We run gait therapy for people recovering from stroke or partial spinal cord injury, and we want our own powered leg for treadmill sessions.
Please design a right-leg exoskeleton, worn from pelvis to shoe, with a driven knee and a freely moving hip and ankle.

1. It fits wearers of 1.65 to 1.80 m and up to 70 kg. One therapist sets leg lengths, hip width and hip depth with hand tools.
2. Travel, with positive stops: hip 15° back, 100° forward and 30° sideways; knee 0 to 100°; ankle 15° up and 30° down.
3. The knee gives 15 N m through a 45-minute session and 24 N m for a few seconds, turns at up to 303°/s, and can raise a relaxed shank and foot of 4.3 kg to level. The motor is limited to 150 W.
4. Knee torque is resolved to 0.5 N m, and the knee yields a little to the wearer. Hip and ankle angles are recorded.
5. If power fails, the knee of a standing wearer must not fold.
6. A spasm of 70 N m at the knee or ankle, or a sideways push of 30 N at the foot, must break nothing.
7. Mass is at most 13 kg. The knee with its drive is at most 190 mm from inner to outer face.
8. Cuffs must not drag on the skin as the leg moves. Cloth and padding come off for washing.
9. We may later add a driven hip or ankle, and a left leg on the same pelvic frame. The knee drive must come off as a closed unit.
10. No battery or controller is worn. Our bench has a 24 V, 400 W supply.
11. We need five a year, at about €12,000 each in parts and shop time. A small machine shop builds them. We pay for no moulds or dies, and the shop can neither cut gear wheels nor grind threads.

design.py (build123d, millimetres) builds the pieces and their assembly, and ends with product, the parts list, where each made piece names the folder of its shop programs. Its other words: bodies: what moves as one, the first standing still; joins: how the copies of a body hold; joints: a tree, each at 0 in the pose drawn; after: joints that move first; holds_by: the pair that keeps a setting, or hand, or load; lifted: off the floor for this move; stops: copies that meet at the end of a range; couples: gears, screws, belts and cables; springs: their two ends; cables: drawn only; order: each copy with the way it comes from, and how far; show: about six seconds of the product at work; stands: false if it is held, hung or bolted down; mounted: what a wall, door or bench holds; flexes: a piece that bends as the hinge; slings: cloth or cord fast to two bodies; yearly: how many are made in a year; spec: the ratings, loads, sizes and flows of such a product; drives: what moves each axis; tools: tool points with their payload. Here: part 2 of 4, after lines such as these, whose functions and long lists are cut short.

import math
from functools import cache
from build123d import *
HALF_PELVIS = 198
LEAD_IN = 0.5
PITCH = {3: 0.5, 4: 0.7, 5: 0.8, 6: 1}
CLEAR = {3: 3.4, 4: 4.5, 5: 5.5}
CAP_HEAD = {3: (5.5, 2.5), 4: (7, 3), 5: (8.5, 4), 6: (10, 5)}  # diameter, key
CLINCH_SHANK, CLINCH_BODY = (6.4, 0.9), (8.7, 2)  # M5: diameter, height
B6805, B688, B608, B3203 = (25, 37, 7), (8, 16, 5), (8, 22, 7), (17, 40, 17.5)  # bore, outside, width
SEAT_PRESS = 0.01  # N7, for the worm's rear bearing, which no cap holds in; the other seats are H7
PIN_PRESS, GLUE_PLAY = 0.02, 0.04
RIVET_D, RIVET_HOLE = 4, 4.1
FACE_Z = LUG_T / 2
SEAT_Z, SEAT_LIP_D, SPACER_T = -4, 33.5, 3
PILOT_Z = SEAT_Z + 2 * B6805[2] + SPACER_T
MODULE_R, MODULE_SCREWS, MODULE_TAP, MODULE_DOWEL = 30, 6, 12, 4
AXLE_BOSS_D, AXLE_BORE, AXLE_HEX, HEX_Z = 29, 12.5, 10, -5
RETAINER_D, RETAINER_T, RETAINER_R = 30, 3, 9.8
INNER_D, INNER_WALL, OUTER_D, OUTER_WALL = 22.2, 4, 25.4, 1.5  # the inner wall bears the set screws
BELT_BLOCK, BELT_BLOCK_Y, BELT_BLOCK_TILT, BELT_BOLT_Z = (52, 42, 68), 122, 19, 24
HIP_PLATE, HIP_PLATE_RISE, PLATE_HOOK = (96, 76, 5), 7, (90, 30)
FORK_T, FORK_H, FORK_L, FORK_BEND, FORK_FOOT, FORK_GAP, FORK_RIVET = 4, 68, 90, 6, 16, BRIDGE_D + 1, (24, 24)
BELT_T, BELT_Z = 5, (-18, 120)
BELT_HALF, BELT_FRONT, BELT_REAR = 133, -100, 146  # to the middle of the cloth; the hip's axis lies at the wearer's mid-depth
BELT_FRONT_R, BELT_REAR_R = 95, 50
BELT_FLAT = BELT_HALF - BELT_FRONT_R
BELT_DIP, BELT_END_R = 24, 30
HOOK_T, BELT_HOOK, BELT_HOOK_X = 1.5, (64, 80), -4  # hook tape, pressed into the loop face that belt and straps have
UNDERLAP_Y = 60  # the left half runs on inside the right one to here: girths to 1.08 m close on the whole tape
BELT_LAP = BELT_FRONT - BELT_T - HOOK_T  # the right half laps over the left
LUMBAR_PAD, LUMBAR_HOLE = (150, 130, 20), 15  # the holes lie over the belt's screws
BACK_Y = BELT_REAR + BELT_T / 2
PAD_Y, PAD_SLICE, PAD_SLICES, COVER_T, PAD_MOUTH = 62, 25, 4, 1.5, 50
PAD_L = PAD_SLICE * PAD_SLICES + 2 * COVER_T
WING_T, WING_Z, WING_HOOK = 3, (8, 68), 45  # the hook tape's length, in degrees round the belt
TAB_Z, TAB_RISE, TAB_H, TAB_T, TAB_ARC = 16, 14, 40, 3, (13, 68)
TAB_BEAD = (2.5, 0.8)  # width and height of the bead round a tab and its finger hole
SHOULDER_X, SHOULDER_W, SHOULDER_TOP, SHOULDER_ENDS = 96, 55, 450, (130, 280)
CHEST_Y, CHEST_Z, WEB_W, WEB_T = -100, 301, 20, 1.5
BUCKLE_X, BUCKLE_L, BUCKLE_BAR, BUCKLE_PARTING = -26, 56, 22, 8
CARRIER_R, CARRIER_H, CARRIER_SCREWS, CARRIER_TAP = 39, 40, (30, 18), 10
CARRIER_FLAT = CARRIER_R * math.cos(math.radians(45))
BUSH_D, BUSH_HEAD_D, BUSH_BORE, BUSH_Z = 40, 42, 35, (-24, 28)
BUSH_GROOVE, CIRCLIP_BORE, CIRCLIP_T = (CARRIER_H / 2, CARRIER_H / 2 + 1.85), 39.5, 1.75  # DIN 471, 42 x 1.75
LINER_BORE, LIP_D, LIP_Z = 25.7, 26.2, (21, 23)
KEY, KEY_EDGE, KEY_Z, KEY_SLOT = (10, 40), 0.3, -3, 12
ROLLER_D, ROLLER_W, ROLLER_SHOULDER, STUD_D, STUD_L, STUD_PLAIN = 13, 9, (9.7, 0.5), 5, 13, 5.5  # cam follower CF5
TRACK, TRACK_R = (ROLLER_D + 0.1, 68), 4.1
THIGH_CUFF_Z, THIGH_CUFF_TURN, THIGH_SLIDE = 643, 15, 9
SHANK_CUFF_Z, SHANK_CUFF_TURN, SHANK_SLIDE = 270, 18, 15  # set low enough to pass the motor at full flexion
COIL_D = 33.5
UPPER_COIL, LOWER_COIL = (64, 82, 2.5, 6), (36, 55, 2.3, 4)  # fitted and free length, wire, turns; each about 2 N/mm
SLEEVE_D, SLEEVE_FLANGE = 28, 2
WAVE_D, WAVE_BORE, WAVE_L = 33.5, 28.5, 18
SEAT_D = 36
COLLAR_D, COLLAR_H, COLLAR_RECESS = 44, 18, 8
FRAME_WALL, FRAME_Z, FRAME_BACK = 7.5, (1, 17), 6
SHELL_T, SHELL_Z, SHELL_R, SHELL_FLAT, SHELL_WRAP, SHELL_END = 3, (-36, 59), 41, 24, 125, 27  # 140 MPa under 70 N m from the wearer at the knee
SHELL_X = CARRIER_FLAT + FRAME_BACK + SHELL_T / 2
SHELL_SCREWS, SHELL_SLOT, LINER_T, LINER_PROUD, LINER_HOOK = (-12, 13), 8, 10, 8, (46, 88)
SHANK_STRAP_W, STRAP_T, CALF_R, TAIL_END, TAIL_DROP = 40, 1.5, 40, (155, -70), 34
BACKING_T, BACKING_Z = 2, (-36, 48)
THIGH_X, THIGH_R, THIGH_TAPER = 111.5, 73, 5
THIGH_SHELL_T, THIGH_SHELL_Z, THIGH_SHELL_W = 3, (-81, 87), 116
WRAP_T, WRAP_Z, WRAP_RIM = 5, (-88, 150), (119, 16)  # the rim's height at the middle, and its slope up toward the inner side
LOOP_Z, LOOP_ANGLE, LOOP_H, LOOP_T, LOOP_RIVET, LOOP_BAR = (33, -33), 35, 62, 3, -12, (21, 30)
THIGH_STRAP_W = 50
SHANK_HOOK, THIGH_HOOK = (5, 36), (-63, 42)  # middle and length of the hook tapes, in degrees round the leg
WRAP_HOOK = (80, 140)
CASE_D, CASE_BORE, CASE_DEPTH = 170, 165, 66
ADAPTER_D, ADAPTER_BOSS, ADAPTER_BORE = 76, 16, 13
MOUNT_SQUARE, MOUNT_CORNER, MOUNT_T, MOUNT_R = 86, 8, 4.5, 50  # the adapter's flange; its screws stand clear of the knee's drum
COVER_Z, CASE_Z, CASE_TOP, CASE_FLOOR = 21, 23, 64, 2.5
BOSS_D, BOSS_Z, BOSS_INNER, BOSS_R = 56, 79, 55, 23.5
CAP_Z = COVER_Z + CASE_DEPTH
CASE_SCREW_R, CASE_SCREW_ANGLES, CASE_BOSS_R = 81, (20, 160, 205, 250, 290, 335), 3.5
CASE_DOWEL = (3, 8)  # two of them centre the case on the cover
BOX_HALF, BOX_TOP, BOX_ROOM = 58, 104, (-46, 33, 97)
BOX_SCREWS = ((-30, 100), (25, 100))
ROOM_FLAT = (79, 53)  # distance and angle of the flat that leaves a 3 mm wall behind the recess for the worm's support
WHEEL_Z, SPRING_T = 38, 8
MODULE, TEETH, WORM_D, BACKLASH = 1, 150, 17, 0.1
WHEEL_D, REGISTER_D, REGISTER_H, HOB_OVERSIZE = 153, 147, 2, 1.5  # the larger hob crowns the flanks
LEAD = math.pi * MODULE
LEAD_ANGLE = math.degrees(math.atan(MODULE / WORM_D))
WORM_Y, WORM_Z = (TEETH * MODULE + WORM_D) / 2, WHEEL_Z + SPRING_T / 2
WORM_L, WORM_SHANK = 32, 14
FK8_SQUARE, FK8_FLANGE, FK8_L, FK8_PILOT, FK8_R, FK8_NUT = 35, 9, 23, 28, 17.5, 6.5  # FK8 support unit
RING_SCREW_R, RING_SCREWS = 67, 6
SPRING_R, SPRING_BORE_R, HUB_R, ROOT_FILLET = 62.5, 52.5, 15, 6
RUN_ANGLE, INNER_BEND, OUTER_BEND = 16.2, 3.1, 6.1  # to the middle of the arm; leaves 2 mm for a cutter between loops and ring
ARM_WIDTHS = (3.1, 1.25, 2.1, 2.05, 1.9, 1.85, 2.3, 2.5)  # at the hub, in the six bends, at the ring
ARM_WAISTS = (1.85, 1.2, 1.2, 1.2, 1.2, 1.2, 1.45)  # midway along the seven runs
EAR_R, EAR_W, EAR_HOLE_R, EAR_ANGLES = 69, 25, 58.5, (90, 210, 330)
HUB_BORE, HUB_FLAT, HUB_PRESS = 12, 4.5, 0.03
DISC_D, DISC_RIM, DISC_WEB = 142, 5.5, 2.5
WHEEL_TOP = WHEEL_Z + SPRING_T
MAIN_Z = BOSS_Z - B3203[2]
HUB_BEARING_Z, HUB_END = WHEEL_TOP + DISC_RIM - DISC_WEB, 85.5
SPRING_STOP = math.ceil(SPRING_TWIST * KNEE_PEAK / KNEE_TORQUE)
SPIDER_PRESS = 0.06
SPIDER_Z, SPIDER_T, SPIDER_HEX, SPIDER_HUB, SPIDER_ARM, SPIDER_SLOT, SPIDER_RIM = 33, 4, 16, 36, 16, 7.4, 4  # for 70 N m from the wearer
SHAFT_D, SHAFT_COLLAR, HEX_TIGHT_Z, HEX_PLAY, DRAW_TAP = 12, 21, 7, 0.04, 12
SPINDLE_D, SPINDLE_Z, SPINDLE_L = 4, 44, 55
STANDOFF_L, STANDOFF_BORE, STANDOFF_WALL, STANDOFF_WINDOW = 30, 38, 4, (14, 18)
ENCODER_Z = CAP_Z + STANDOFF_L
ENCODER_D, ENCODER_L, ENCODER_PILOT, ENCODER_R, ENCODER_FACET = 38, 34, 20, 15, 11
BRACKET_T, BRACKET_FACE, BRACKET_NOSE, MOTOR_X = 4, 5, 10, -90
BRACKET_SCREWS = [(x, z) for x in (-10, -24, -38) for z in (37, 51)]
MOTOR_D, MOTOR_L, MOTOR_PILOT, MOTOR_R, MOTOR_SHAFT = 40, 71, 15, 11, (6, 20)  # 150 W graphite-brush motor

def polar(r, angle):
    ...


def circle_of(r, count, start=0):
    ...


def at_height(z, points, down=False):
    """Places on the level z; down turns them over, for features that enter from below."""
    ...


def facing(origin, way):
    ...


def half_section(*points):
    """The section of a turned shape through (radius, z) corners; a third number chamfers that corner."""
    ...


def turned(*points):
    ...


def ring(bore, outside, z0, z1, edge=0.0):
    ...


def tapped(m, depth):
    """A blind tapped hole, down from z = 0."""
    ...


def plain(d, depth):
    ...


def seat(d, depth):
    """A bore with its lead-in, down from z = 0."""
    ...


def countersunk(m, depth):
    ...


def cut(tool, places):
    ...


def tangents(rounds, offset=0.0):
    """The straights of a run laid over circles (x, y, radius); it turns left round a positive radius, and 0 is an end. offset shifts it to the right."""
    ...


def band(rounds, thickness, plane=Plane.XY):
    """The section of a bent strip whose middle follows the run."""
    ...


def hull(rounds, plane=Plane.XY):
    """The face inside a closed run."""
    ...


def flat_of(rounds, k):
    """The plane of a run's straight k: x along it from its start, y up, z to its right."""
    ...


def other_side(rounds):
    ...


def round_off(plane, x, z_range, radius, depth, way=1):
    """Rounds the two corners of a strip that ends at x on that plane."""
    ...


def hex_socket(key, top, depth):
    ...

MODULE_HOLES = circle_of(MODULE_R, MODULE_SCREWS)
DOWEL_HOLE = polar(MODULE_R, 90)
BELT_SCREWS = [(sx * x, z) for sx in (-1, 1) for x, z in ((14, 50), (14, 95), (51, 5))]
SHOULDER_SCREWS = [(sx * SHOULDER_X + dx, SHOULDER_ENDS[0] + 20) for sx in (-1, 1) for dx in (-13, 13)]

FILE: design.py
def make_tilt_sensor():
    """z = 0 is its glued back, y up; the logger's lead plugs in from below."""
    with BuildPart() as sensor:
        Box(24, 20, 8, align=(Align.CENTER, Align.CENTER, Align.MIN))
        chamfer(sensor.edges().group_by(Axis.Z)[-1], 1)
        with Locations((0, -10, 4)):
            Box(10, 12, 4, mode=Mode.SUBTRACT)
    return sensor.part


# ======================================================================== belt and harness
def belt_run(front):
    """The left half of the belt, from the middle of the back round to the overlap."""
    return [(1, BELT_REAR, 0), (BELT_HALF - BELT_REAR_R, BELT_REAR - BELT_REAR_R, -BELT_REAR_R), (BELT_FLAT, front + BELT_FRONT_R, -BELT_FRONT_R),
            (4 - BELT_FLAT, front, 0)]


UNDERLAP_R = BELT_FRONT_R - BELT_T - HOOK_T
LEFT_BELT = [*belt_run(BELT_FRONT)[:-1], (-BELT_FLAT, BELT_LAP + BELT_FRONT_R, -UNDERLAP_R), (-BELT_FLAT - UNDERLAP_R, UNDERLAP_Y, 0)]
RIGHT_BELT = other_side(belt_run(BELT_LAP))


def belt_half(run, side):
    """Its upper edge dips across the front; what runs on from there keeps the lower height. It unscrews from the back plate, for washing."""
    low = (BELT_Z[0], BELT_Z[1] - BELT_DIP)
    plane, length = flat_of(run, 2)
    with BuildPart() as belt:
        extrude(band(run, BELT_T, Plane.XY.offset(BELT_Z[0])), BELT_Z[1] - BELT_Z[0], dir=(0, 0, 1))
        with BuildSketch(plane):
            with Locations((0, BELT_Z[0])):
                Rectangle(2 * BELT_HALF, BELT_Z[1] - BELT_Z[0], align=Align.MIN)
            with BuildSketch(mode=Mode.PRIVATE) as keep:
                if run is LEFT_BELT:
                    Polygon((0, low[0]), (2 * BELT_HALF, low[0]), (2 * BELT_HALF, low[1]), (length, low[1]), (0, BELT_Z[1]), align=None)
                else:
                    Polygon((0, low[0]), (length, low[0]), (length, low[1]), (0, BELT_Z[1]), align=None)
                    fillet(keep.vertices().group_by(Axis.X)[-1], BELT_END_R)
            add(keep.sketch, mode=Mode.SUBTRACT)
        extrude(amount=UNDERLAP_Y - BELT_LAP, both=True, mode=Mode.SUBTRACT)
        if run is LEFT_BELT:
            round_off(*flat_of(run, -1), low, BELT_END_R, BELT_T)
        cut(plain(CLEAR[4], BELT_T), [facing((x, BACK_Y, z), (0, 1, 0)) for x, z in BELT_SCREWS if x * side > 0])
        cut(plain(8, BELT_T), [facing((side * FORK_RIVET[0], BACK_Y, FORK_RIVET[1]), (0, 1, 0))])
    return belt.part


def make_left_belt():
    return belt_half(LEFT_BELT, 1)


def make_right_belt():
    return belt_half(RIGHT_BELT, -1)


def make_belt_hook_tape():
    """Sewn inside the right half's end; it closes the belt on the left half."""
    with BuildPart() as tape:
        Box(BELT_HOOK[0], HOOK_T, BELT_HOOK[1])
    return tape.part


def make_lumbar_pad():
    with BuildPart() as pad:
        with BuildSketch():
            RectangleRounded(*LUMBAR_PAD[:2], 20)
            with Locations(*[(x, z - sum(BELT_Z) / 2) for x, z in BELT_SCREWS]):
                Circle(LUMBAR_HOLE / 2, mode=Mode.SUBTRACT)
        extrude(amount=LUMBAR_PAD[2])
    return pad.part


def pad_rounds(inset):
    """The section (x, z) of the left hip pad, between the belt and the leaning hip plate."""
    tilt, belt = math.radians(BELT_BLOCK_TILT), BELT_HALF + BELT_T / 2
    on_plate = lambda z, r: HALF_PELVIS - (BELT_BLOCK[0] / 2 + HIP_PLATE[2] + HOOK_T + r) / math.cos(tilt) + z * math.tan(tilt)
    low = (on_plate(-26, 0) - belt) / (1 + 1 / math.cos(tilt))
    return [(on_plate(44, 14), 44, 14 - inset), (belt + 12, 68, 12 - inset), (belt + low, -26, low - inset)]


def cover_run():
    rounds = pad_rounds(COVER_T / 2)
    (a, b), = tangents([rounds[-1], rounds[0]])
    point = lambda k: (a[0] + (b[0] - a[0]) * k, a[1] + (b[1] - a[1]) * k, 0)
    return [point(0.51), *rounds, point(0.49)]


def make_hip_pad():
    with BuildPart() as pad:
        extrude(hull(pad_rounds(COVER_T)), PAD_SLICE, dir=(0, 0, 1))
    return pad.part


def make_pad_end():
    with BuildPart() as end:
        extrude(hull(pad_rounds(COVER_T)), COVER_T, dir=(0, 0, 1))
    return end.part


def make_open_pad_end():
    """Leaves the top of the right pad open."""
    with BuildPart() as end:
        add(make_pad_end())
        split(bisect_by=Plane.ZX.offset(PAD_MOUTH), keep=Keep.BOTTOM)
    return end.part


def make_pad_cover():
    with BuildPart() as cover:
        extrude(band(cover_run(), COVER_T), PAD_L, dir=(0, 0, 1))
    return cover.part


def wing_run(front):
    """The left hip strap: from the pad's front face round to the belt's front. Its tab draws it tight, and its hook tape holds anywhere on the belt."""
    r = BELT_FRONT_R + (BELT_T + WING_T) / 2 + HOOK_T
    return [(150, PAD_Y - WING_T / 2, 0), (170, PAD_Y - WING_T / 2 - 5, -5), (BELT_FLAT, front + BELT_FRONT_R, -r), (BELT_FLAT - 8, front + BELT_FRONT_R - r, 0)]


LEFT_WING, RIGHT_WING = wing_run(BELT_FRONT), other_side(wing_run(BELT_LAP))


def wing(run):
    with BuildPart() as strap:
        extrude(band(run, WING_T, Plane.XY.offset(WING_Z[0])), WING_Z[1] - WING_Z[0], dir=(0, 0, 1))
        plane, length = flat_of(run, 1)
        with BuildSketch(plane):
            Polygon((-30, WING_Z[0]), (length - 25, WING_Z[0]), (24, WING_Z[1] - 30), (-30, WING_Z[1] - 30), align=None)
        extrude(amount=40, both=True, mode=Mode.SUBTRACT)
    return strap.part


def make_left_hip_strap():
    return wing(LEFT_WING)


def make_right_hip_strap():
    return wing(RIGHT_WING)


WING_HOOK_R = BELT_FRONT_R + (BELT_T - STRAP_T) / 2


def make_hip_hook_tape():
    return hook_tape(WING_HOOK_R, WING_HOOK, WING_Z[1] - WING_Z[0])


TAB_R = BELT_FRONT_R + BELT_T / 2 + HOOK_T + WING_T
TAB_HALF = (TAB_ARC[1] - TAB_ARC[0]) / 2


def tab_layer(inset, depth):
    """The tab from that depth outward, drawn in from all of its edges."""
    length = 2 * TAB_R * math.sin(math.radians(TAB_HALF))
    with BuildPart() as layer:
        with BuildSketch(Plane.XZ):
            add(hull([(length / 2 - TAB_H / 2, 0, TAB_H / 2 - inset), (8 - length / 2, 7, 8 - inset), (8 - length / 2, -7, 8 - inset)]))
            with Locations((length / 2 - TAB_H / 2 - 3, 0)):
                SlotOverall(32 + 2 * inset, 24 + 2 * inset, mode=Mode.SUBTRACT)
            with Locations((12 - length / 2, 0)):
                Circle(2.5 + inset, mode=Mode.SUBTRACT)
        extrude(amount=2 * TAB_R)
        add(ring(2 * (TAB_R + depth), 2 * (TAB_R + depth + TAB_T), -TAB_H, TAB_H), mode=Mode.INTERSECT)
    return layer.part


def make_pull_tab():
    """Curved about z, facing -y, its finger hole toward +x."""
    with BuildPart() as tab:
        add(tab_layer(0, 0))
        add(tab_layer(TAB_BEAD[0], TAB_T - TAB_BEAD[1]), mode=Mode.SUBTRACT)
    return tab.part


SHOULDER_RUN = [(BELT_REAR, SHOULDER_ENDS[0], 0), (BELT_REAR - 95, SHOULDER_TOP - 95, 95), (CHEST_Y + 115, SHOULDER_TOP - 115, 115),
                (CHEST_Y, SHOULDER_ENDS[1], 0)]  # y, z


def make_shoulder_strap():
    with BuildPart() as strap:
        extrude(band(SHOULDER_RUN, BELT_T), SHOULDER_W / 2, both=True)
        plane, length = flat_of(SHOULDER_RUN, -1)
        round_off(plane, length, (-SHOULDER_W / 2, SHOULDER_W / 2), 12, BELT_T)
        cut(plain(CLEAR[4], BELT_T), [facing((BACK_Y, z, x - SHOULDER_X), (1, 0, 0)) for x, z in SHOULDER_SCREWS if x > 0])
    return strap.part


CHEST_FACE = CHEST_Y - BELT_T / 2
CHEST_HALF = SHOULDER_X + 15


def chest_webbing(x0, x1):
    with BuildPart() as strap:
        with BuildSketch():
            with Locations(((x0 + x1) / 2, 0)):
                RectangleRounded(x1 - x0, WEB_W, 3)
        extrude(amount=WEB_T)
    return strap.part


def make_chest_strap():
    return chest_webbing(BUCKLE_X + BUCKLE_BAR, CHEST_HALF)


def make_short_chest_strap():
    return chest_webbing(-CHEST_HALF, BUCKLE_X - BUCKLE_BAR)


TAIL_RUN = [(0, WEB_W / 2, 0), (-9, -112, -9), (-WEB_T - 0.2, -30, 0)]  # y, z


def make_strap_tail():
    with BuildPart() as tail:
        extrude(band(TAIL_RUN, WEB_T), WEB_W / 2, both=True)
    return tail.part


def buckle_half(keep):
    """One half of a side-release buckle, closed; a strap is sewn round the bar at its end."""
    with BuildPart() as buckle:
        with BuildSketch(Plane.XY.offset(-2)):
            RectangleRounded(BUCKLE_L, WEB_W + 9, 5)
            with Locations((-4, WEB_W / 2 + 9), (-4, -WEB_W / 2 - 9)):
                Circle(7.5, mode=Mode.SUBTRACT)
        extrude(amount=9)
        chamfer(buckle.edges().group_by(Axis.Z)[-1], 1)
        with Locations((-BUCKLE_BAR, 0, 0), (BUCKLE_BAR, 0, 0)):
            Box(4, WEB_W + 1, 20, mode=Mode.SUBTRACT)
        with Locations((-BUCKLE_L / 2, 0, WEB_T / 2), (BUCKLE_L / 2, 0, WEB_T / 2)):
            Box(BUCKLE_L - 2 * BUCKLE_BAR, WEB_W, WEB_T, mode=Mode.SUBTRACT)
        split(bisect_by=Plane.YZ.offset(BUCKLE_PARTING), keep=keep)
    return buckle.part


def make_chest_buckle():
    return buckle_half(Keep.BOTTOM)


def make_buckle_tongue():
    return buckle_half(Keep.TOP)


def adjuster(side, front):
    """Webbing with a ladder-lock buckle, from a shoulder strap down to the outside of the belt, on which it twists to lie flat."""
    turn = math.degrees(math.asin((SHOULDER_X - 10 - BELT_FLAT) / BELT_FRONT_R))
    dx, dy = polar(BELT_FRONT_R + BELT_T / 2, turn - 90)
    top, foot = Pos(side * SHOULDER_X, CHEST_FACE, 0), Pos(side * (BELT_FLAT + dx), front + BELT_FRONT_R + dy, 0) * Rot(0, 0, side * turn)
    with BuildPart() as strap:
        for place, z in ((foot, WING_Z[1] + 8), (foot, BELT_Z[1] + 6), (top, SHOULDER_ENDS[1] - 45), (top, CHEST_Z - WEB_W / 2 - 1)):
            with BuildSketch(Plane(Pos(0, 0, z) * place)):
                Rectangle(25, WEB_T, align=(Align.CENTER, Align.MAX))
        loft(ruled=True)
        with BuildSketch(Plane.XZ.offset(-CHEST_FACE - 1)):
            with Locations((side * SHOULDER_X, SHOULDER_ENDS[1] - 24)):
                RectangleRounded(33, 38, 4)
                with GridLocations(1, 14, 1, 2):
                    Rectangle(24, 6, mode=Mode.SUBTRACT)
        extrude(amount=7)
    return strap.part


def make_left_adjuster():
    return adjuster(1, BELT_FRONT)


def make_right_adjuster():
    return adjuster(-1, BELT_LAP)


# ======================================================================== cuffs
CARRIER_HOLES = [(sy * CARRIER_SCREWS[0] / 2, sz * CARRIER_SCREWS[1] / 2) for sy in (-1, 1) for sz in (-1, 1)]


def cuff_screws(x):
    return [facing((x, y, z), (1, 0, 0)) for y, z in CARRIER_HOLES]


def carrier_outline(grow=0.0):
    """An octagon with the corner toward the leg cut off."""
    with BuildSketch() as outline:
        Polygon(*circle_of(CARRIER_R, 8)[1:], align=None)
        if grow:
            offset(amount=grow, kind=Kind.INTERSECTION)
    return outline.sketch


KEY_TOP = KEY_Z + SHANK_SLIDE  # the highest that the key's axis comes in a carrier
TRACK_ROOF = KEY_TOP + ROLLER_D / 2 + 0.3
ROLLERS = [facing((0, s * KEY[1] / 2, KEY_Z), (0, s, 0)) for s in (-1, 1)]
KEY_ENDS = [facing((0, 0, s * KEY[1] / 2), (0, 0, s)) for s in (-1, 1)]
KEY_TAP = STUD_L + 1.5
ROLLER_L = ROLLER_W + 2 * ROLLER_SHOULDER[1]


def make_cuff_key():
    """Of tempered bar. Each end is reamed for a follower's stud."""
    with BuildPart() as key:
        add(ring(0, KEY[0] + PIN_PRESS, -KEY[1] / 2, KEY[1] / 2, KEY_EDGE))
        cut(plain(STUD_D, KEY_TAP), KEY_ENDS)
        Hole((STUD_D - PITCH[STUD_D]) / 2)
    return key.part


def make_roller_inner():
    """A cam follower's stud; z = 0 is its shoulder."""
    r = ROLLER_SHOULDER[0] / 2
    with BuildPart() as stud:
        revolve(half_section((0, -STUD_L), (STUD_D / 2, -STUD_L, LEAD_IN), (STUD_D / 2, 0), (r, 0), (r, ROLLER_L), (0, ROLLER_L)), Axis.Z)
        hex_socket(3, ROLLER_L, 3)
    return stud.part


def make_roller_outer():
    return ring(ROLLER_SHOULDER[0] + 0.1, ROLLER_D, ROLLER_SHOULDER[1], ROLLER_SHOULDER[1] + ROLLER_W, 0.3)


def roller_track():
    with BuildSketch(Plane.XY.offset(TRACK_ROOF)) as track:
        RectangleRounded(*TRACK, TRACK_R)
    return track.sketch


def make_cuff_carrier():
    """It is lowered over the tube's two rollers, which run in the track across its underside."""
    with BuildPart() as carrier:
        extrude(carrier_outline(), CARRIER_H / 2, both=True)
        chamfer(carrier.edges().group_by(Axis.Z)[-1], 1)
        cut(seat(BUSH_D, CARRIER_H), [Pos(0, 0, CARRIER_H / 2)])
        extrude(roller_track(), -CARRIER_H, mode=Mode.SUBTRACT)
        cut(tapped(4, CARRIER_TAP), cuff_screws(CARRIER_FLAT))
    return carrier.part


def key_slots():
    """Open below; they clear the key by 1 mm a side."""
    with BuildSketch(Plane.XZ) as slot:
        with Locations((0, BUSH_Z[0])):
            SlotCenterToCenter(2 * (KEY_TOP - BUSH_Z[0]), KEY_SLOT, rotation=90)
    extrude(slot.sketch, BUSH_D, both=True, mode=Mode.SUBTRACT)


def make_bush_sleeve():
    """Its lip holds the liner down, seats the upper spring, and ends the cuff's travel upward."""
    r, bore, head, groove = (BUSH_D - GLUE_PLAY) / 2, BUSH_BORE / 2, BUSH_HEAD_D / 2, CIRCLIP_BORE / 2
    with BuildPart() as sleeve:
        revolve(half_section((bore, BUSH_Z[0], LEAD_IN), (r, BUSH_Z[0], LEAD_IN), (r, BUSH_GROOVE[0]), (groove, BUSH_GROOVE[0]),
                             (groove, BUSH_GROOVE[1]), (head, BUSH_GROOVE[1]), (head, BUSH_Z[1], LEAD_IN), (bore, BUSH_Z[1], LEAD_IN),
                             (bore, LIP_Z[1]), (LIP_D / 2, LIP_Z[1]), (LIP_D / 2, LIP_Z[0]), (bore, LIP_Z[0])), Axis.Z)
        key_slots()
    return sleeve.part


def make_bush_circlip():
    """The bush stops on it; its two eyes point away from the leg."""
    eyes = [polar(CIRCLIP_BORE / 2 + 3.5, 180 + s * 13) for s in (-1, 1)]
    with BuildPart() as clip:
        with BuildSketch():
            with Locations((1, 0)):
                Circle(CIRCLIP_BORE / 2 + 3.5)
            Rectangle(CIRCLIP_BORE, 10, align=(Align.MAX, Align.CENTER), mode=Mode.SUBTRACT)
            with Locations(*eyes):
                Circle(3.2)
                Circle(1.25, mode=Mode.SUBTRACT)
            Circle(CIRCLIP_BORE / 2, mode=Mode.SUBTRACT)
        extrude(amount=CIRCLIP_T)
    return clip.part


def make_bush_liner():
    """Of PTFE, so that a pull beside the tube doesn't cock it. The lower spring presses it against the sleeve's lip."""
    with BuildPart() as liner:
        add(ring(LINER_BORE, BUSH_BORE + 0.08, BUSH_Z[0], LIP_Z[0], 0.3))
        key_slots()
    return liner.part


def spring_sleeve(flange, reach):
    """A cuff's spring presses on its flange; its nose guides the spring and ends the cuff's travel."""
    bore = OUTER_D / 2 + 0.05
    return turned((bore, -SLEEVE_FLANGE, 0.3), (flange / 2, -SLEEVE_FLANGE, 0.3), (flange / 2, 0), (SLEEVE_D / 2, 0), (SLEEVE_D / 2, reach, 0.2), (bore, reach, 0.2))


def make_spring_seat():
    return spring_sleeve(SEAT_D, WAVE_L - THIGH_SLIDE)


def make_spring_guide():
    return spring_sleeve(COIL_D, UPPER_COIL[0] - SHANK_SLIDE)


def make_lower_spring_guide():
    return spring_sleeve(COIL_D, LOWER_COIL[0] - SHANK_SLIDE)


COLLAR_SCREW = facing((COLLAR_D / 2, 0, (COLLAR_H + COLLAR_RECESS) / 2), (1, 0, 0))


def make_spring_collar():
    with BuildPart() as collar:
        revolve(half_section((COIL_D / 2 + 0.5, 0, LEAD_IN), (COLLAR_D / 2, 0, 1.5), (COLLAR_D / 2, COLLAR_H, 1.5), (OUTER_D / 2 + 0.05, COLLAR_H, LEAD_IN),
                             (OUTER_D / 2 + 0.05, COLLAR_RECESS), (COIL_D / 2 + 0.5, COLLAR_RECESS)), Axis.Z)
        cut(plain(5, COLLAR_D / 2), [COLLAR_SCREW])
    return collar.part


def coil(fitted, free, wire, turns):
    return ring(COIL_D - 2 * wire, COIL_D, 0, fitted)


def make_cuff_spring():
    return coil(*UPPER_COIL)


def make_lower_cuff_spring():
    return coil(*LOWER_COIL)


def make_wave_spring():
    with BuildPart() as spring:
        add(ring(WAVE_BORE, WAVE_D, 0, WAVE_L))
        for k in range(1, 6):
            add(ring(WAVE_D - 3, WAVE_D, k * WAVE_L / 6 - 0.6, k * WAVE_L / 6 + 0.6), mode=Mode.SUBTRACT)
    return spring.part


def make_carrier_frame():
    """A hoop round the shank's carrier, with the seat for the shell."""
    with BuildPart() as frame:
        with Locations((0, 0, FRAME_Z[0])):
            add(extrude(carrier_outline(FRAME_WALL), FRAME_Z[1] - FRAME_Z[0], dir=(0, 0, 1), mode=Mode.PRIVATE))
        split(bisect_by=Plane.YZ.offset(CARRIER_FLAT), keep=Keep.BOTTOM)
        extrude(carrier_outline(0.2), CARRIER_H, both=True, mode=Mode.SUBTRACT)
        with BuildSketch(Plane.YZ.offset(CARRIER_FLAT)):
            RectangleRounded(2 * (CARRIER_FLAT + FRAME_WALL), 2 * FRAME_Z[1], 2)
        extrude(amount=FRAME_BACK)
        cut(plain(CLEAR[4], FRAME_BACK), cuff_screws(CARRIER_FLAT + FRAME_BACK))
    return frame.part


def shell_run(inward=0.0, ends=(SHELL_END, SHELL_END)):
    """The shank shell from its rear end, past the carrier, to its front end."""
    cx, r = SHELL_X + SHELL_R, SHELL_R - inward
    (ax, ay), (bx, by) = polar(r, 180 + SHELL_WRAP), polar(1, 270 + SHELL_WRAP)
    rear, front = [(cx + ax + bx * end, side * (ay + by * end - SHELL_FLAT), 0) for side, end in zip((-1, 1), ends)]
    return [rear, (cx, SHELL_FLAT, r), (cx, -SHELL_FLAT, r), front]


SHELL_FRONT = flat_of(shell_run(), -1)[0]
SHELL_REAR = flat_of(shell_run(), 0)[0]
SHELL_MID = sum(SHELL_Z) / 2
SHELL_SCREW_PLACES = [SHELL_FRONT.location * Pos(SHELL_END / 2, SHELL_MID + z, SHELL_T / 2) for z in SHELL_SCREWS]


def make_shank_shell():
    with BuildPart() as shell:
        extrude(band(shell_run(), SHELL_T, Plane.XY.offset(SHELL_Z[0])), SHELL_Z[1] - SHELL_Z[0], dir=(0, 0, 1))
        round_off(SHELL_FRONT, SHELL_END, SHELL_Z, 14, SHELL_T)
        round_off(SHELL_REAR, 0, SHELL_Z, 14, SHELL_T, way=-1)
        with BuildSketch(SHELL_REAR):
            with Locations((SHELL_SLOT, SHELL_MID)):
                SlotOverall(SHANK_STRAP_W + 6, 4, rotation=90)
        extrude(amount=SHELL_T, both=True, mode=Mode.SUBTRACT)
        cut(plain(3, SHELL_T), SHELL_SCREW_PLACES)
        cut(plain(CLEAR[4], SHELL_T), cuff_screws(SHELL_X + SHELL_T / 2))
    return shell.part


LINER_RUN = shell_run((SHELL_T + LINER_T) / 2, (SHELL_END - SHELL_SLOT - 3, SHELL_END + 2))


def make_liner_hook_tape():
    """Stuck on the flat of the shank shell, with holes over the cuff's screws; the liner peels off it."""
    with BuildPart() as tape:
        with BuildSketch(Plane.YZ.offset(SHELL_X + SHELL_T / 2)):
            with Locations((0, SHELL_MID)):
                Rectangle(*LINER_HOOK)
        extrude(amount=HOOK_T)
        cut(plain(9, HOOK_T), cuff_screws(SHELL_X + SHELL_T / 2 + HOOK_T))
    return tape.part


def make_shank_liner():
    """Of foam backed with loop cloth, for the hook tape. Stands proud of both rims, and covers the strap's screws and the shell's front end;
    at the rear it stops at the strap's slot."""
    with BuildPart() as liner:
        extrude(band(LINER_RUN, LINER_T, Plane.XY.offset(SHELL_MID)), SHELL_Z[1] - SHELL_MID + LINER_PROUD, both=True)
        add(make_liner_hook_tape(), mode=Mode.SUBTRACT)
        cut(plain(10, LINER_T), cuff_screws(SHELL_X + SHELL_T / 2 + LINER_T))
        cut(plain(10, SHELL_T + STRAP_T + 3), SHELL_SCREW_PLACES)
    return liner.part


def on_shell(plane, x, z):
    return tuple(plane.from_local_coords((x, 0, z)))[:2]


CALF = on_shell(SHELL_FRONT, SHELL_END + 2, -(SHELL_T + STRAP_T) / 2 - CALF_R)  # the centre of the strap's bow


def shank_strap_run():
    """Screwed inside the front end, round the calf, through the slot in the rear end, and back onto itself, where its hook tape holds; the tail is for pulling."""
    outer = CALF_R + STRAP_T + HOOK_T
    x, y = polar(outer + 14.3, SHANK_HOOK[0] - SHANK_HOOK[1] / 2 - 7)
    return [(*on_shell(SHELL_FRONT, 3, -(SHELL_T + STRAP_T) / 2), 0), (*CALF, CALF_R), (*on_shell(SHELL_REAR, 3, 0), -4.2), (*CALF, -outer),
            (CALF[0] + x, CALF[1] + y, 14), (*TAIL_END, 0)]


def hook_tape(r, angle, width):
    """Lies on a strap of that middle radius; its own middle is at the origin, and it faces +x."""
    with BuildPart() as tape:
        with BuildSketch(Plane.XZ.shift_origin((-r, 0, 0)).rotated((0, 0, -angle / 2))) as section:
            with Locations((r + (STRAP_T + HOOK_T) / 2, 0)):
                Rectangle(HOOK_T, width - 4)
        revolve(section.sketch, Axis((-r, 0, 0), (0, 0, 1)), angle)
    return tape.part


def make_shank_hook_tape():
    return hook_tape(CALF_R, SHANK_HOOK[1], SHANK_STRAP_W)

def make_shank_strap():
    """Its tail is cut askew, so that it hangs clear of the shell."""
    low, high = SHELL_MID - SHANK_STRAP_W / 2, SHELL_MID + SHANK_STRAP_W / 2
    plane, length = flat_of(shank_strap_run(), -1)
    with BuildPart() as strap:
        extrude(band(shank_strap_run(), STRAP_T, Plane.XY.offset(SHELL_MID)), SHANK_STRAP_W / 2, both=True)
        with BuildSketch(plane):
            with Locations((length / 2 + 5, SHELL_MID)):
                Rectangle(length - 10, SHANK_STRAP_W)
        extrude(amount=STRAP_T, both=True, mode=Mode.SUBTRACT)
        with BuildSketch(plane) as tail:
            Polygon((10, low), (length - 22, low - TAIL_DROP + 4), (length, high - TAIL_DROP - 10), (10, high), align=None)
            fillet(tail.vertices().sort_by(Axis.X)[-2:], 5)
        extrude(amount=STRAP_T / 2, both=True)
        cut(plain(CLEAR[3], SHELL_T + STRAP_T), SHELL_SCREW_PLACES)
    return strap.part


def thigh_radius(z):
    """The outside of the thigh wrap."""
    return THIGH_R + z * math.tan(math.radians(THIGH_TAPER))


def thigh_cone(z_range, inner, outer):
    z0, z1 = z_range
    return Pos(THIGH_X, 0, 0) * turned((max(thigh_radius(z0) + inner, 0), z0), (thigh_radius(z0) + outer, z0), (thigh_radius(z1) + outer, z1),
            (max(thigh_radius(z1) + inner, 0), z1))


CUFF_SEAT_X = SHELL_X + SHELL_T / 2  # where the heads of the cuff screws bear, on both cuffs


def make_backing_plate():
    """y is up, z toward the leg."""
    with BuildPart() as plate:
        with BuildSketch():
            with Locations((0, sum(BACKING_Z) / 2)):
                RectangleRounded(2 * CARRIER_FLAT - 1, BACKING_Z[1] - BACKING_Z[0], 9)
            with Locations(*CARRIER_HOLES):
                Circle(CLEAR[4] / 2, mode=Mode.SUBTRACT)
        extrude(amount=BACKING_T)
    return plate.part


def loop_place(z, side):
    """A strap loop's inner face: x away from the carrier, z outward; side 1 is the front."""
    angle = 180 + side * LOOP_ANGLE
    x, y = polar(thigh_radius(z + LOOP_H / 2) + THIGH_SHELL_T, angle)
    return Plane((THIGH_X + x, y, z), x_dir=(*polar(side, angle + 90), 0), z_dir=(*polar(1, angle), 0)).location


LOOP_PLACES = [loop_place(z, side) for z in LOOP_Z for side in (1, -1)]


def make_thigh_shell():
    with BuildPart() as shell:
        with BuildSketch(Plane.YZ):
            with Locations((0, sum(THIGH_SHELL_Z) / 2)):
                RectangleRounded(THIGH_SHELL_W, THIGH_SHELL_Z[1] - THIGH_SHELL_Z[0], 34)
        extrude(amount=THIGH_X)
        add(thigh_cone(WRAP_Z, -200, THIGH_SHELL_T), mode=Mode.INTERSECT)
        with BuildSketch(Plane.YZ.offset(CARRIER_FLAT + BACKING_T)):
            with Locations((0, sum(BACKING_Z) / 2)):
                RectangleRounded(2 * CARRIER_FLAT - 8, BACKING_Z[1] - BACKING_Z[0] - 6, 6)
        extrude(amount=20)
        with Locations(*[place * Pos(LOOP_RIVET, 0, 0) for place in LOOP_PLACES]):
            add(plain(12, 9))
        add(thigh_cone(WRAP_Z, -200, 0), mode=Mode.SUBTRACT)
        cut(plain(CLEAR[4], 10), cuff_screws(CUFF_SEAT_X))
        cut(plain(9, 12), cuff_screws(CUFF_SEAT_X + 12))
        cut(plain(RIVET_HOLE, 9), [place * Pos(LOOP_RIVET, 0, 0) for place in LOOP_PLACES])
        cut(plain(8, 8), [place * Pos(LOOP_RIVET, 0, -LOOP_T) for place in LOOP_PLACES])
    return shell.part


def make_strap_loop():
    with BuildPart() as loop:
        with BuildSketch():
            tip = LOOP_H / 2 - 3
            near, far = LOOP_BAR[0] - 8, LOOP_BAR[1] - 3
            add(hull([(LOOP_RIVET, 0, 8), (near, -tip, 3), (far, -tip, 3), (far, tip, 3), (near, tip, 3)]))
            with Locations((LOOP_BAR[0] - 2, 0)):
                SlotOverall(THIGH_STRAP_W + 4, 4, rotation=90, mode=Mode.SUBTRACT)
            with Locations((LOOP_RIVET, 0)):
                Circle(RIVET_HOLE / 2, mode=Mode.SUBTRACT)
        extrude(amount=LOOP_T)
    return loop.part


def make_wrap_hook_tape():
    """Stuck inside the thigh shell, with holes over the cuff's screws; the wrap peels off it."""
    with BuildPart() as tape:
        with BuildSketch(Plane.YZ):
            with Locations((0, sum(THIGH_SHELL_Z) / 2)):
                Rectangle(*WRAP_HOOK)
        extrude(amount=THIGH_X)
        add(thigh_cone(WRAP_Z, -HOOK_T, 0), mode=Mode.INTERSECT)
        cut(plain(9, 16), cuff_screws(CUFF_SEAT_X + 16))
    return tape.part


def make_thigh_wrap():
    """The shell's hook tape lies pressed into its pile; four holes are punched over the cuff's screws."""
    with BuildPart() as wrap:
        add(thigh_cone(WRAP_Z, -WRAP_T, 0))
        split(bisect_by=Plane(Location((THIGH_X, 0, WRAP_RIM[0]), (0, -WRAP_RIM[1], 0))), keep=Keep.BOTTOM)
        fillet(wrap.edges().filter_by(GeomType.CIRCLE), 2)
        add(make_wrap_hook_tape(), mode=Mode.SUBTRACT)
        cut(plain(10, 16), cuff_screws(CUFF_SEAT_X + 16))
    return wrap.part


def strap_radius(z):
    return thigh_radius(z + THIGH_STRAP_W / 2) + STRAP_T / 2 - 0.3


def thigh_strap_run(z):
    """Through the front loop, round the inside of the thigh, through the rear loop; both tails fold back on it, and their hook tapes hold."""
    bar = [(loop_place(z, 1) * Pos(x, 0, LOOP_T / 2)).position for x in (LOOP_BAR[1] - 2, LOOP_BAR[0] + 2)]
    outer = strap_radius(z) + STRAP_T + HOOK_T
    x, y = polar(outer + 0.3, THIGH_HOOK[0] + THIGH_HOOK[1] / 2 + 6)
    tail = [(THIGH_X + x, y, 0), (THIGH_X, 0, -outer), *[(p.X, p.Y, -3.3) for p in bar]]
    return [*tail, (THIGH_X, 0, strap_radius(z)), *[(x, -y, r) for x, y, r in tail[::-1]]]


def make_thigh_hook_tape():
    return hook_tape(strap_radius(0), THIGH_HOOK[1], THIGH_STRAP_W)


def thigh_strap(z):
    with BuildPart() as strap:
        extrude(band(thigh_strap_run(z), STRAP_T, Plane.XY.offset(z)), THIGH_STRAP_W / 2, both=True)
    return strap.part


def make_upper_thigh_strap():
    return thigh_strap(LOOP_Z[0])


def make_lower_thigh_strap():
    return thigh_strap(LOOP_Z[1])


# ======================================================================== knee actuator
RIM_HOLES, CASE_DOWELS = [polar(CASE_SCREW_R, angle) for angle in CASE_SCREW_ANGLES], circle_of(CASE_SCREW_R, 2)
CASE_HOLES = RIM_HOLES + list(BOX_SCREWS)
CASE_DOWEL_DEPTH = COVER_Z + CASE_DOWEL[1] - CASE_Z
BOSS_HOLES = circle_of(BOSS_R, 4, 45)
RING_HOLES = circle_of(RING_SCREW_R, RING_SCREWS)
EAR_HOLES = [polar(EAR_HOLE_R, angle) for angle in EAR_ANGLES]
ENCODER_HOLES = circle_of(ENCODER_R, 3, 30)
FK8_HOLES = circle_of(FK8_R, 4, 45)
MOTOR_HOLES = circle_of(MOTOR_R, 6)
WORM = Plane((0, WORM_Y, WORM_Z), x_dir=(0, -1, 0), z_dir=(1, 0, 0)).location  # x toward the wheel, z forward
REAR_BEARING_X, REAR_SEAT_L, FRONT_SEAT_L, FK8_TAP = -BOX_HALF, 20, 23, 6.5
MOUNT_HOLES, MOUNT_Z = circle_of(MOUNT_R, 4, 45), COVER_Z - MOUNT_T


def case_outline(z):
    with BuildSketch(Plane.XY.offset(z)) as outline:
        Circle(CASE_D / 2)
        Rectangle(2 * BOX_HALF, BOX_TOP, align=(Align.CENTER, Align.MIN))
        fillet([v for v in outline.vertices() if abs(abs(v.X) - BOX_HALF) < 0.01 and v.Y < BOX_TOP - 1], 6.5)
        fillet(outline.vertices().group_by(Axis.Y)[-1], 1.5)
    return outline.sketch


def support_recess():
    """Takes the flange of the worm's support; it opens toward the cover."""
    with BuildSketch() as recess:
        with Locations((0, 5)):
            RectangleRounded(FK8_SQUARE + 0.4, FK8_SQUARE + 10.4, 3.5)
    return recess.sketch


def make_actuator_case():
    """Drum, worm box and bearing boss in one, open toward the knee."""
    floor = CASE_TOP - CASE_FLOOR
    with BuildPart() as case:
        extrude(case_outline(CASE_Z), CASE_TOP - CASE_Z)
        with BuildSketch(Plane.XY.offset(CASE_Z)) as room:
            Circle(CASE_BORE / 2)
            with Locations(Rot(0, 0, ROOM_FLAT[1]) * Pos(ROOM_FLAT[0], 0)):
                Rectangle(CASE_BORE, CASE_BORE, align=(Align.MIN, Align.CENTER), mode=Mode.SUBTRACT)
            fillet(room.edges().filter_by(GeomType.LINE).vertices(), 6.5)
            with Locations((BOX_ROOM[0], 0)):
                Rectangle(BOX_ROOM[1] - BOX_ROOM[0], BOX_ROOM[2], align=Align.MIN)
            fillet(room.vertices().group_by(Axis.Y)[-1], 6.5)
            with Locations(*RIM_HOLES, *CASE_DOWELS):
                Circle(CASE_BOSS_R, mode=Mode.SUBTRACT)
            fillet([v for v in room.vertices() if any(abs(math.dist((v.X, v.Y), hole) - CASE_BOSS_R) < 0.01
                    for hole in RIM_HOLES + CASE_DOWELS) and abs(math.hypot(v.X, v.Y) - CASE_BORE / 2) < 0.01], 6.5)
        extrude(amount=floor - CASE_Z, mode=Mode.SUBTRACT)
        add(ring(0, BOSS_D, BOSS_INNER, BOSS_Z))
        cut(seat(B3203[1], B3203[2]), [Pos(0, 0, BOSS_Z)])
        Hole(B3203[1] / 2 - 2.5)
        cut(tapped(3, 7), at_height(BOSS_Z, BOSS_HOLES) + at_height(CASE_Z, CASE_HOLES, down=True))
        cut(plain(CASE_DOWEL[0] - PIN_PRESS, CASE_DOWEL_DEPTH), at_height(CASE_Z, CASE_DOWELS, down=True))
        extrude(WORM * Pos(0, 0, BOX_HALF) * support_recess(), -FK8_FLANGE, mode=Mode.SUBTRACT)
        cut(seat(FK8_PILOT, FRONT_SEAT_L), [WORM * Pos(0, 0, BOX_HALF - FK8_FLANGE)])
        cut(tapped(3, FK8_TAP), [WORM * place for place in at_height(BOX_HALF - FK8_FLANGE, FK8_HOLES)])
        cut(seat(B608[1] - SEAT_PRESS, REAR_SEAT_L), [facing((-BOX_HALF, WORM_Y, WORM_Z), (-1, 0, 0))])
        cut(plain(4, BOX_TOP - BOX_ROOM[2]), [facing((x, BOX_TOP, z), (0, 1, 0)) for x, z in BRACKET_SCREWS])
    return case.part


COVER_DOWEL_HOLE = CASE_DOWEL[0] + 0.03


def make_actuator_cover():
    with BuildPart() as cover:
        extrude(case_outline(COVER_Z), CASE_Z - COVER_Z)
        Hole(ADAPTER_BOSS / 2)
        cut(plain(CLINCH_SHANK[0], CASE_Z - COVER_Z), at_height(CASE_Z, MOUNT_HOLES))
        cut(plain(MODULE_DOWEL + 0.1, CASE_Z - COVER_Z), at_height(CASE_Z, [DOWEL_HOLE]))
        cut(plain(CLEAR[3], CASE_Z - COVER_Z), at_height(CASE_Z, CASE_HOLES))
        cut(plain(COVER_DOWEL_HOLE, CASE_Z - COVER_Z), at_height(CASE_Z, CASE_DOWELS))
    return cover.part


ADAPTER_TOP, MOUNT_BLANK = CASE_Z + 1, 2 * (MOUNT_R + MOUNT_CORNER + 1)


def adapter_blank():
    """The adapter as turned, with a round flange."""
    pilot, boss, bore, roof = B6805[1] / 2 - 0.02, ADAPTER_BOSS / 2 - 0.02, ADAPTER_BORE / 2, PILOT_Z + RETAINER_T + 1
    flange = MOUNT_BLANK / 2
    return turned((SEAT_LIP_D / 2, PILOT_Z), (pilot, PILOT_Z, 0.3), (pilot, FACE_Z), (ADAPTER_D / 2, FACE_Z, LEAD_IN), (ADAPTER_D / 2, MOUNT_Z), (flange, MOUNT_Z),
                  (flange, COVER_Z), (boss, COVER_Z), (boss, ADAPTER_TOP, LEAD_IN), (bore, ADAPTER_TOP, LEAD_IN), (bore, roof), (SEAT_LIP_D / 2, roof))


def make_module_adapter():
    """Stays on the knee and centres the actuator, which comes closed: four screws draw its cover to the flange's corners, from the wearer's side.
    The output shaft passes freely: the knee's own bearings carry that end."""
    with BuildPart() as adapter:
        add(adapter_blank())
        with BuildSketch():
            RectangleRounded(MOUNT_SQUARE, MOUNT_SQUARE, MOUNT_CORNER)
        extrude(amount=ADAPTER_TOP, mode=Mode.INTERSECT)
        cut(countersunk(5, COVER_Z - FACE_Z), at_height(COVER_Z, MODULE_HOLES))
        cut(plain(MODULE_DOWEL + 0.1, COVER_Z - FACE_Z), at_height(COVER_Z, [DOWEL_HOLE]))
        cut(countersunk(5, MOUNT_T), at_height(MOUNT_Z, MOUNT_HOLES, down=True))
    return adapter.part


def make_bearing_cap():
    with BuildPart() as cap:
        revolve(half_section((B3203[1] / 2 - 2.5, BOSS_Z), (BOSS_D / 2, BOSS_Z, 0.8), (BOSS_D / 2, CAP_Z, 0.3), (STANDOFF_BORE / 2 - 0.03, CAP_Z),
                             (STANDOFF_BORE / 2 - 0.03, CAP_Z + 1.5, 0.3), (B3203[1] / 2 - 2.5, CAP_Z + 1.5)), Axis.Z)
        cut(plain(CLEAR[3], CAP_Z - BOSS_Z), at_height(CAP_Z, BOSS_HOLES))
    return cap.part


STANDOFF_SEAT = ENCODER_Z - 4  # where its screws' heads bear
COUPLER_Z, COUPLER = CAP_Z + 4, ((14, 18), (SPINDLE_D, 6))


def standoff_window():
    """Lets a key reach the encoder's coupling."""
    with BuildSketch(Plane.ZX) as window:
        with Locations((COUPLER_Z + COUPLER[0][1] / 2, 0)):
            RectangleRounded(STANDOFF_WINDOW[1], STANDOFF_WINDOW[0], 2.5)
    return window.sketch


def make_encoder_standoff():
    with BuildPart() as standoff:
        revolve(half_section((STANDOFF_BORE / 2, CAP_Z, LEAD_IN), (BOSS_D / 2, CAP_Z, 0.3), (BOSS_D / 2, ENCODER_Z, 0.8), (ENCODER_PILOT / 2, ENCODER_Z, LEAD_IN),
                             (ENCODER_PILOT / 2, ENCODER_Z - STANDOFF_WALL), (STANDOFF_BORE / 2, ENCODER_Z - STANDOFF_WALL)), Axis.Z)
        cut(plain(CLEAR[3], STANDOFF_L), at_height(ENCODER_Z, BOSS_HOLES + ENCODER_HOLES))
        cut(plain(6, ENCODER_Z - STANDOFF_SEAT), at_height(ENCODER_Z, BOSS_HOLES))
        extrude(standoff_window(), BOSS_D, mode=Mode.SUBTRACT)
    return standoff.part


HUB_RELIEF = (BOSS_Z - 0.5, BOSS_Z + 1.5)


def make_wheel_carrier():
    """The disc on top of wheel and spring, with a hollow hub that ends in M17 x 1. Its rim centres the wheel."""
    r, rim = B3203[0] / 2, DISC_D / 2 - 0.01
    with BuildPart() as carrier:
        revolve(half_section((B688[1] / 2, HUB_BEARING_Z, 0.3), (SPRING_BORE_R + 1, HUB_BEARING_Z), (SPRING_BORE_R + 1, WHEEL_TOP), (rim, WHEEL_TOP, 0.3),
                             (rim, WHEEL_TOP + DISC_RIM, LEAD_IN),
                             (11.5, WHEEL_TOP + DISC_RIM), (11.5, MAIN_Z, 0.3), (r, MAIN_Z), (r, HUB_RELIEF[0]), (r - 0.8, HUB_RELIEF[0]), (r - 0.8, HUB_RELIEF[1]),
                             (r, HUB_RELIEF[1]), (r, HUB_END, 0.8),
                             (4, HUB_END), (4, HUB_BEARING_Z + B688[2] + 1), (6.75, HUB_BEARING_Z + B688[2] + 1), (6.75, HUB_BEARING_Z + B688[2]),
                             (B688[1] / 2, HUB_BEARING_Z + B688[2])), Axis.Z)
        cut(countersunk(3, DISC_RIM), at_height(WHEEL_TOP + DISC_RIM, RING_HOLES))
        cut(plain(4, DISC_RIM), at_height(WHEEL_TOP + DISC_RIM, EAR_HOLES))
    return carrier.part


def make_hub_nut():
    with BuildPart() as nut:
        add(ring(B3203[0], 28, 0, 5, 0.3))
        add(ring(24, 28, 0, 1), mode=Mode.SUBTRACT)
        with PolarLocations(14, 4):
            Box(4, 4, 12, mode=Mode.SUBTRACT)
    return nut.part


def tooth_gap():
    """One gap of the wheel, centred on +x: involute flanks at 20 degrees."""
    pitch, pressure = TEETH * MODULE / 2, math.radians(20)
    involute = lambda a: math.tan(a) - a
    half = lambda r: math.degrees((LEAD / 2 + BACKLASH) / 2 / pitch + involute(math.acos(pitch * math.cos(pressure) / r)) - involute(pressure))
    radii = (pitch - 1.25 * MODULE, pitch, pitch + 1.2 * MODULE)
    with BuildSketch() as gap:
        with BuildLine():
            for side in (-1, 1):
                ThreePointArc(*[polar(r, side * half(r)) for r in radii])
            for r in radii[::2]:
                Line(polar(r, -half(r)), polar(r, half(r)))
        make_face()
    return gap.sketch


EAR_CORNER, EAR_PLAY = 2.2, 0.05


def spring_rim(grow=0.0):
    """The spring's ring with its three lugs, as seen from outside."""
    with BuildSketch() as rim:
        Circle(SPRING_R + grow)
        for angle in EAR_ANGLES:
            with Locations(Rot(0, 0, angle)):
                Rectangle(EAR_R + grow, EAR_W + 2 * grow, align=(Align.MIN, Align.CENTER))
        fillet([v for v in rim.vertices() if abs(v.Y) > 0.01], EAR_CORNER)
    return rim.sketch


def make_wheel_ring():
    """150 teeth, right hand, throated to the worm. Its register takes the carrier's rim, and the spring's three lugs lie in its notches."""
    top, hob = WHEEL_TOP + REGISTER_H, Axis((WORM_Y + HOB_OVERSIZE, 0, 0), (0, 1, 0))
    with BuildPart() as gap:
        revolve(tooth_gap().rotate(hob, -40), hob, 80)
    with BuildPart() as wheel:
        revolve(half_section((SPRING_BORE_R, WHEEL_Z), (WHEEL_D / 2, WHEEL_Z), (WHEEL_D / 2, WHEEL_TOP), (REGISTER_D / 2, WHEEL_TOP), (REGISTER_D / 2, top),
                             (DISC_D / 2, top, 0.3), (DISC_D / 2, WHEEL_TOP), (SPRING_BORE_R, WHEEL_TOP)), Axis.Z)
        with Locations((0, 0, WORM_Z)):
            Torus(WORM_Y, WORM_D / 2 - MODULE, mode=Mode.SUBTRACT)
        extrude(Pos(0, 0, WHEEL_Z) * spring_rim(EAR_PLAY), SPRING_T, mode=Mode.SUBTRACT)
        cut(plain(3, SPRING_T), at_height(WHEEL_TOP, RING_HOLES))
        cut(gap.part, [Rot(0, 0, 90 + 360 * (k + 0.5) / TEETH) * Pos(0, 0, WORM_Z) * Rot(-LEAD_ANGLE, 0, 0) for k in range(TEETH)])
    return wheel.part


def spring_arm(angle):
    """Seven waisted runs from the hub to the lug at that angle, joined by three outer and three inner bends."""
    half, start = math.radians(RUN_ANGLE / 2), angle + 6 * RUN_ANGLE
    bends = [(*polar(abs(r) / math.sin(half), start - (k + 0.5) * RUN_ANGLE), r) for k, r in enumerate([-OUTER_BEND, INNER_BEND] * 3)]
    middle = [(*polar(HUB_R - 2, start), 0), *bends, (*polar(SPRING_BORE_R + 2, angle), 0)]
    beside = lambda k, offset: [Vector(p) for p in tangents(middle, offset)[k]]
    flanks = [[(beside(k, side * ARM_WIDTHS[k])[0], sum(beside(k, side * waist), Vector()) / 2, beside(k, side * ARM_WIDTHS[k + 1])[1])
               for k, waist in enumerate(ARM_WAISTS)] for side in (-0.5, 0.5)]
    with BuildSketch() as arm:
        with BuildLine():
            for flank in flanks:
                for run in flank:
                    ThreePointArc(*run)
                for (a, b), run, following in zip(tangents(middle), flank, flank[1:]):
                    TangentArc(run[-1], following[0], tangent=Vector(b) - Vector(a))
            for end in (0, -1):
                Line(flanks[0][end][end], flanks[1][end][end])
        make_face()
    return arm.sketch


def d_section():
    with BuildSketch() as section:
        Circle(HUB_BORE / 2)
        split(bisect_by=Plane.YZ.offset(HUB_FLAT), keep=Keep.BOTTOM)
        fillet(section.vertices().group_by(Axis.X)[-1], 1.05)
    return section.sketch


def make_torsion_spring():
    with BuildPart() as spring:
        with BuildSketch(Plane.XY.offset(WHEEL_Z)) as plan:
            add(spring_rim())
            Circle(SPRING_BORE_R, mode=Mode.SUBTRACT)
            Circle(HUB_R)
            for angle in EAR_ANGLES:
                add(spring_arm(angle))
            roots = [polar(HUB_R, a + 6 * RUN_ANGLE) for a in EAR_ANGLES] + [polar(SPRING_BORE_R, a) for a in EAR_ANGLES]
            fillet([v for v in plan.vertices() if any(math.dist((v.X, v.Y), root) < 2 for root in roots)], ROOT_FILLET)
            add(d_section(), mode=Mode.SUBTRACT)
            with Locations(*EAR_HOLES):
                Circle(CLEAR[4] / 2, mode=Mode.SUBTRACT)
        extrude(amount=SPRING_T)
    return spring.part


def make_stop_spider():
    """Keyed on the output shaft. The heads of the spring's three screws run in its slots; beyond the drive's peak torque they meet the ends and relieve the spring."""
    swing = SPRING_STOP - math.degrees((SPIDER_SLOT - CAP_HEAD[4][0]) / 2 / EAR_HOLE_R)
    arcs = [Edge.make_circle(EAR_HOLE_R, start_angle=angle - swing, end_angle=angle + swing) for angle in EAR_ANGLES]
    with BuildPart() as spider:
        with BuildSketch(Plane.XY.offset(SPIDER_Z)) as plan:
            Circle(SPIDER_HUB / 2)
            with PolarLocations(EAR_HOLE_R / 2, len(EAR_ANGLES), EAR_ANGLES[0]):
                Rectangle(EAR_HOLE_R, SPIDER_ARM)
            for arc in arcs:
                SlotArc(arc, SPIDER_SLOT + 2 * SPIDER_RIM)
            flanks = plan.edges().filter_by(GeomType.LINE)
            fillet([v for v in plan.vertices() if any(flank.distance_to(v) < 0.01 for flank in flanks)], 2)
            for arc in arcs:
                SlotArc(arc, SPIDER_SLOT, mode=Mode.SUBTRACT)
            RegularPolygon(SPIDER_HEX / 2, 6, major_radius=False, mode=Mode.SUBTRACT)
        extrude(amount=SPIDER_T)
    return spider.part


SHAFT_END = HUB_BEARING_Z + B688[2]
SHAFT_HEXAGONS = ((SPIDER_HEX + SPIDER_PRESS, SPIDER_Z + SPIDER_T), (AXLE_HEX + PIN_PRESS, PILOT_Z + RETAINER_T + 1), (AXLE_HEX - HEX_PLAY, HEX_TIGHT_Z))  # flats, up to z
SHAFT_FLAT, SPINDLE_HOLE = HUB_FLAT + HUB_PRESS / 2, SPINDLE_D + GLUE_PLAY


def make_output_shaft():
    """Of tempered bar. Its hexagon slides into the knee's axle; the draw screw pulls in the last 6 mm, a light press that leaves no backlash."""
    shank, collar, small, d, hole = SHAFT_D / 2, SHAFT_COLLAR / 2, B688[0] / 2, (HUB_BORE + HUB_PRESS) / 2, SPINDLE_HOLE / 2
    with BuildPart() as shaft:
        revolve(half_section((0, HEX_Z), (shank, HEX_Z, 1.3), (shank, SPIDER_Z - 3), (shank + 1.5, SPIDER_Z - 1), (collar, SPIDER_Z + 1), (collar, WHEEL_Z), (d, WHEEL_Z),
                             (d, WHEEL_TOP + 0.5, LEAD_IN), (5, WHEEL_TOP + 0.5), (5, HUB_BEARING_Z), (small, HUB_BEARING_Z), (small, SHAFT_END, 0.3),
                             (hole, SHAFT_END), (hole, SPINDLE_Z), (0, SPINDLE_Z)), Axis.Z)
        for flats, top in SHAFT_HEXAGONS:
            with BuildSketch(Plane.XY.offset(HEX_Z)):
                Circle(collar + 1)
                RegularPolygon(flats / 2, 6, major_radius=False, mode=Mode.SUBTRACT)
            extrude(amount=top - HEX_Z, mode=Mode.SUBTRACT)
        with Locations((SHAFT_FLAT, 0, WHEEL_Z)):
            Box(4, HUB_BORE, HUB_BEARING_Z - WHEEL_Z, align=(Align.MIN, Align.CENTER, Align.MIN), mode=Mode.SUBTRACT)
        cut(tapped(6, DRAW_TAP), at_height(HEX_Z, [(0, 0)], down=True))
    return shaft.part


FK8_X = BOX_HALF - FK8_L
WORM_ENDS = (MOTOR_X + MOTOR_SHAFT[1] + 1, BOX_HALF + 12)
WORM_RELIEF, WORM_NUT_END = (BOX_HALF - 1, BOX_HALF + 1), BOX_HALF + FK8_NUT + 1
WORM_JOURNAL, WORM_SHOULDER = REAR_BEARING_X - 1, REAR_BEARING_X + B608[2]
WORM_ROOT = WORM_D / 2 - 1.25 * MODULE
WORM_GAP = LEAD / 2 + BACKLASH / 2 - 2.5 * MODULE * math.tan(math.radians(20))  # at the root


def worm_blank(stock=0.0):
    """The worm without its thread; stock lies on the two journals."""
    tip, shank, journal = WORM_D / 2 + MODULE, WORM_SHANK / 2, B608[0] / 2 + stock
    return turned((0, WORM_ENDS[0]), (3, WORM_ENDS[0], LEAD_IN), (3, WORM_JOURNAL), (journal, WORM_JOURNAL, LEAD_IN), (journal, WORM_SHOULDER), (6, WORM_SHOULDER),
                  (6, WORM_SHOULDER + 5), (shank, WORM_SHOULDER + 6),
                  (shank, -WORM_L / 2 - 2.5), (tip, -WORM_L / 2), (tip, WORM_L / 2), (shank, WORM_L / 2 + 2.5), (shank, FK8_X - 3), (5.5, FK8_X - 1.5), (5.5, FK8_X),
                  (journal, FK8_X), (journal, WORM_RELIEF[0]),
                  (3.3, WORM_RELIEF[0]), (3.3, WORM_RELIEF[1]), (4, WORM_RELIEF[1]), (4, WORM_NUT_END, LEAD_IN), (3, WORM_NUT_END), (3, WORM_ENDS[1], LEAD_IN),
                  (0, WORM_ENDS[1]))


def make_worm():
    """One start, right hand; the front end is made for the FK8 unit, with M8 x 1. It runs in grease."""
    tip = WORM_D / 2 + MODULE
    with BuildPart() as worm:
        add(worm_blank())
        mouth = WORM_GAP / 2 + (tip + 0.2 - WORM_ROOT) * math.tan(math.radians(20))
        section = half_section((WORM_ROOT, -WORM_GAP / 2), (tip + 0.2, -mouth), (tip + 0.2, mouth), (WORM_ROOT, WORM_GAP / 2))
        groove = Solid.sweep(section.face(), Wire([Edge.make_helix(LEAD, LEAD, WORM_D / 2)]), is_frenet=True)
        for k in range(-7, 7):
            cut(groove, [Pos(0, 0, k * LEAD)])
    return worm.part


def make_worm_support():
    """FK8 unit with paired angular contact bearings; z = 0 is its outer face."""
    with BuildPart() as unit:
        with BuildSketch():
            Rectangle(FK8_SQUARE, FK8_SQUARE)
            Circle(21.5, mode=Mode.INTERSECT)
        extrude(amount=-FK8_FLANGE)
        add(plain(FK8_PILOT - 0.02, FK8_L))
        Hole(6)
        cut(plain(21, 1), [Pos()])
        cut(plain(CLEAR[3], FK8_FLANGE), at_height(0, FK8_HOLES))
        cut(plain(6.5, 4), at_height(0, FK8_HOLES))
    return unit.part


def make_worm_support_sleeve():
    return ring(8, 11.8, -FK8_L, 0)
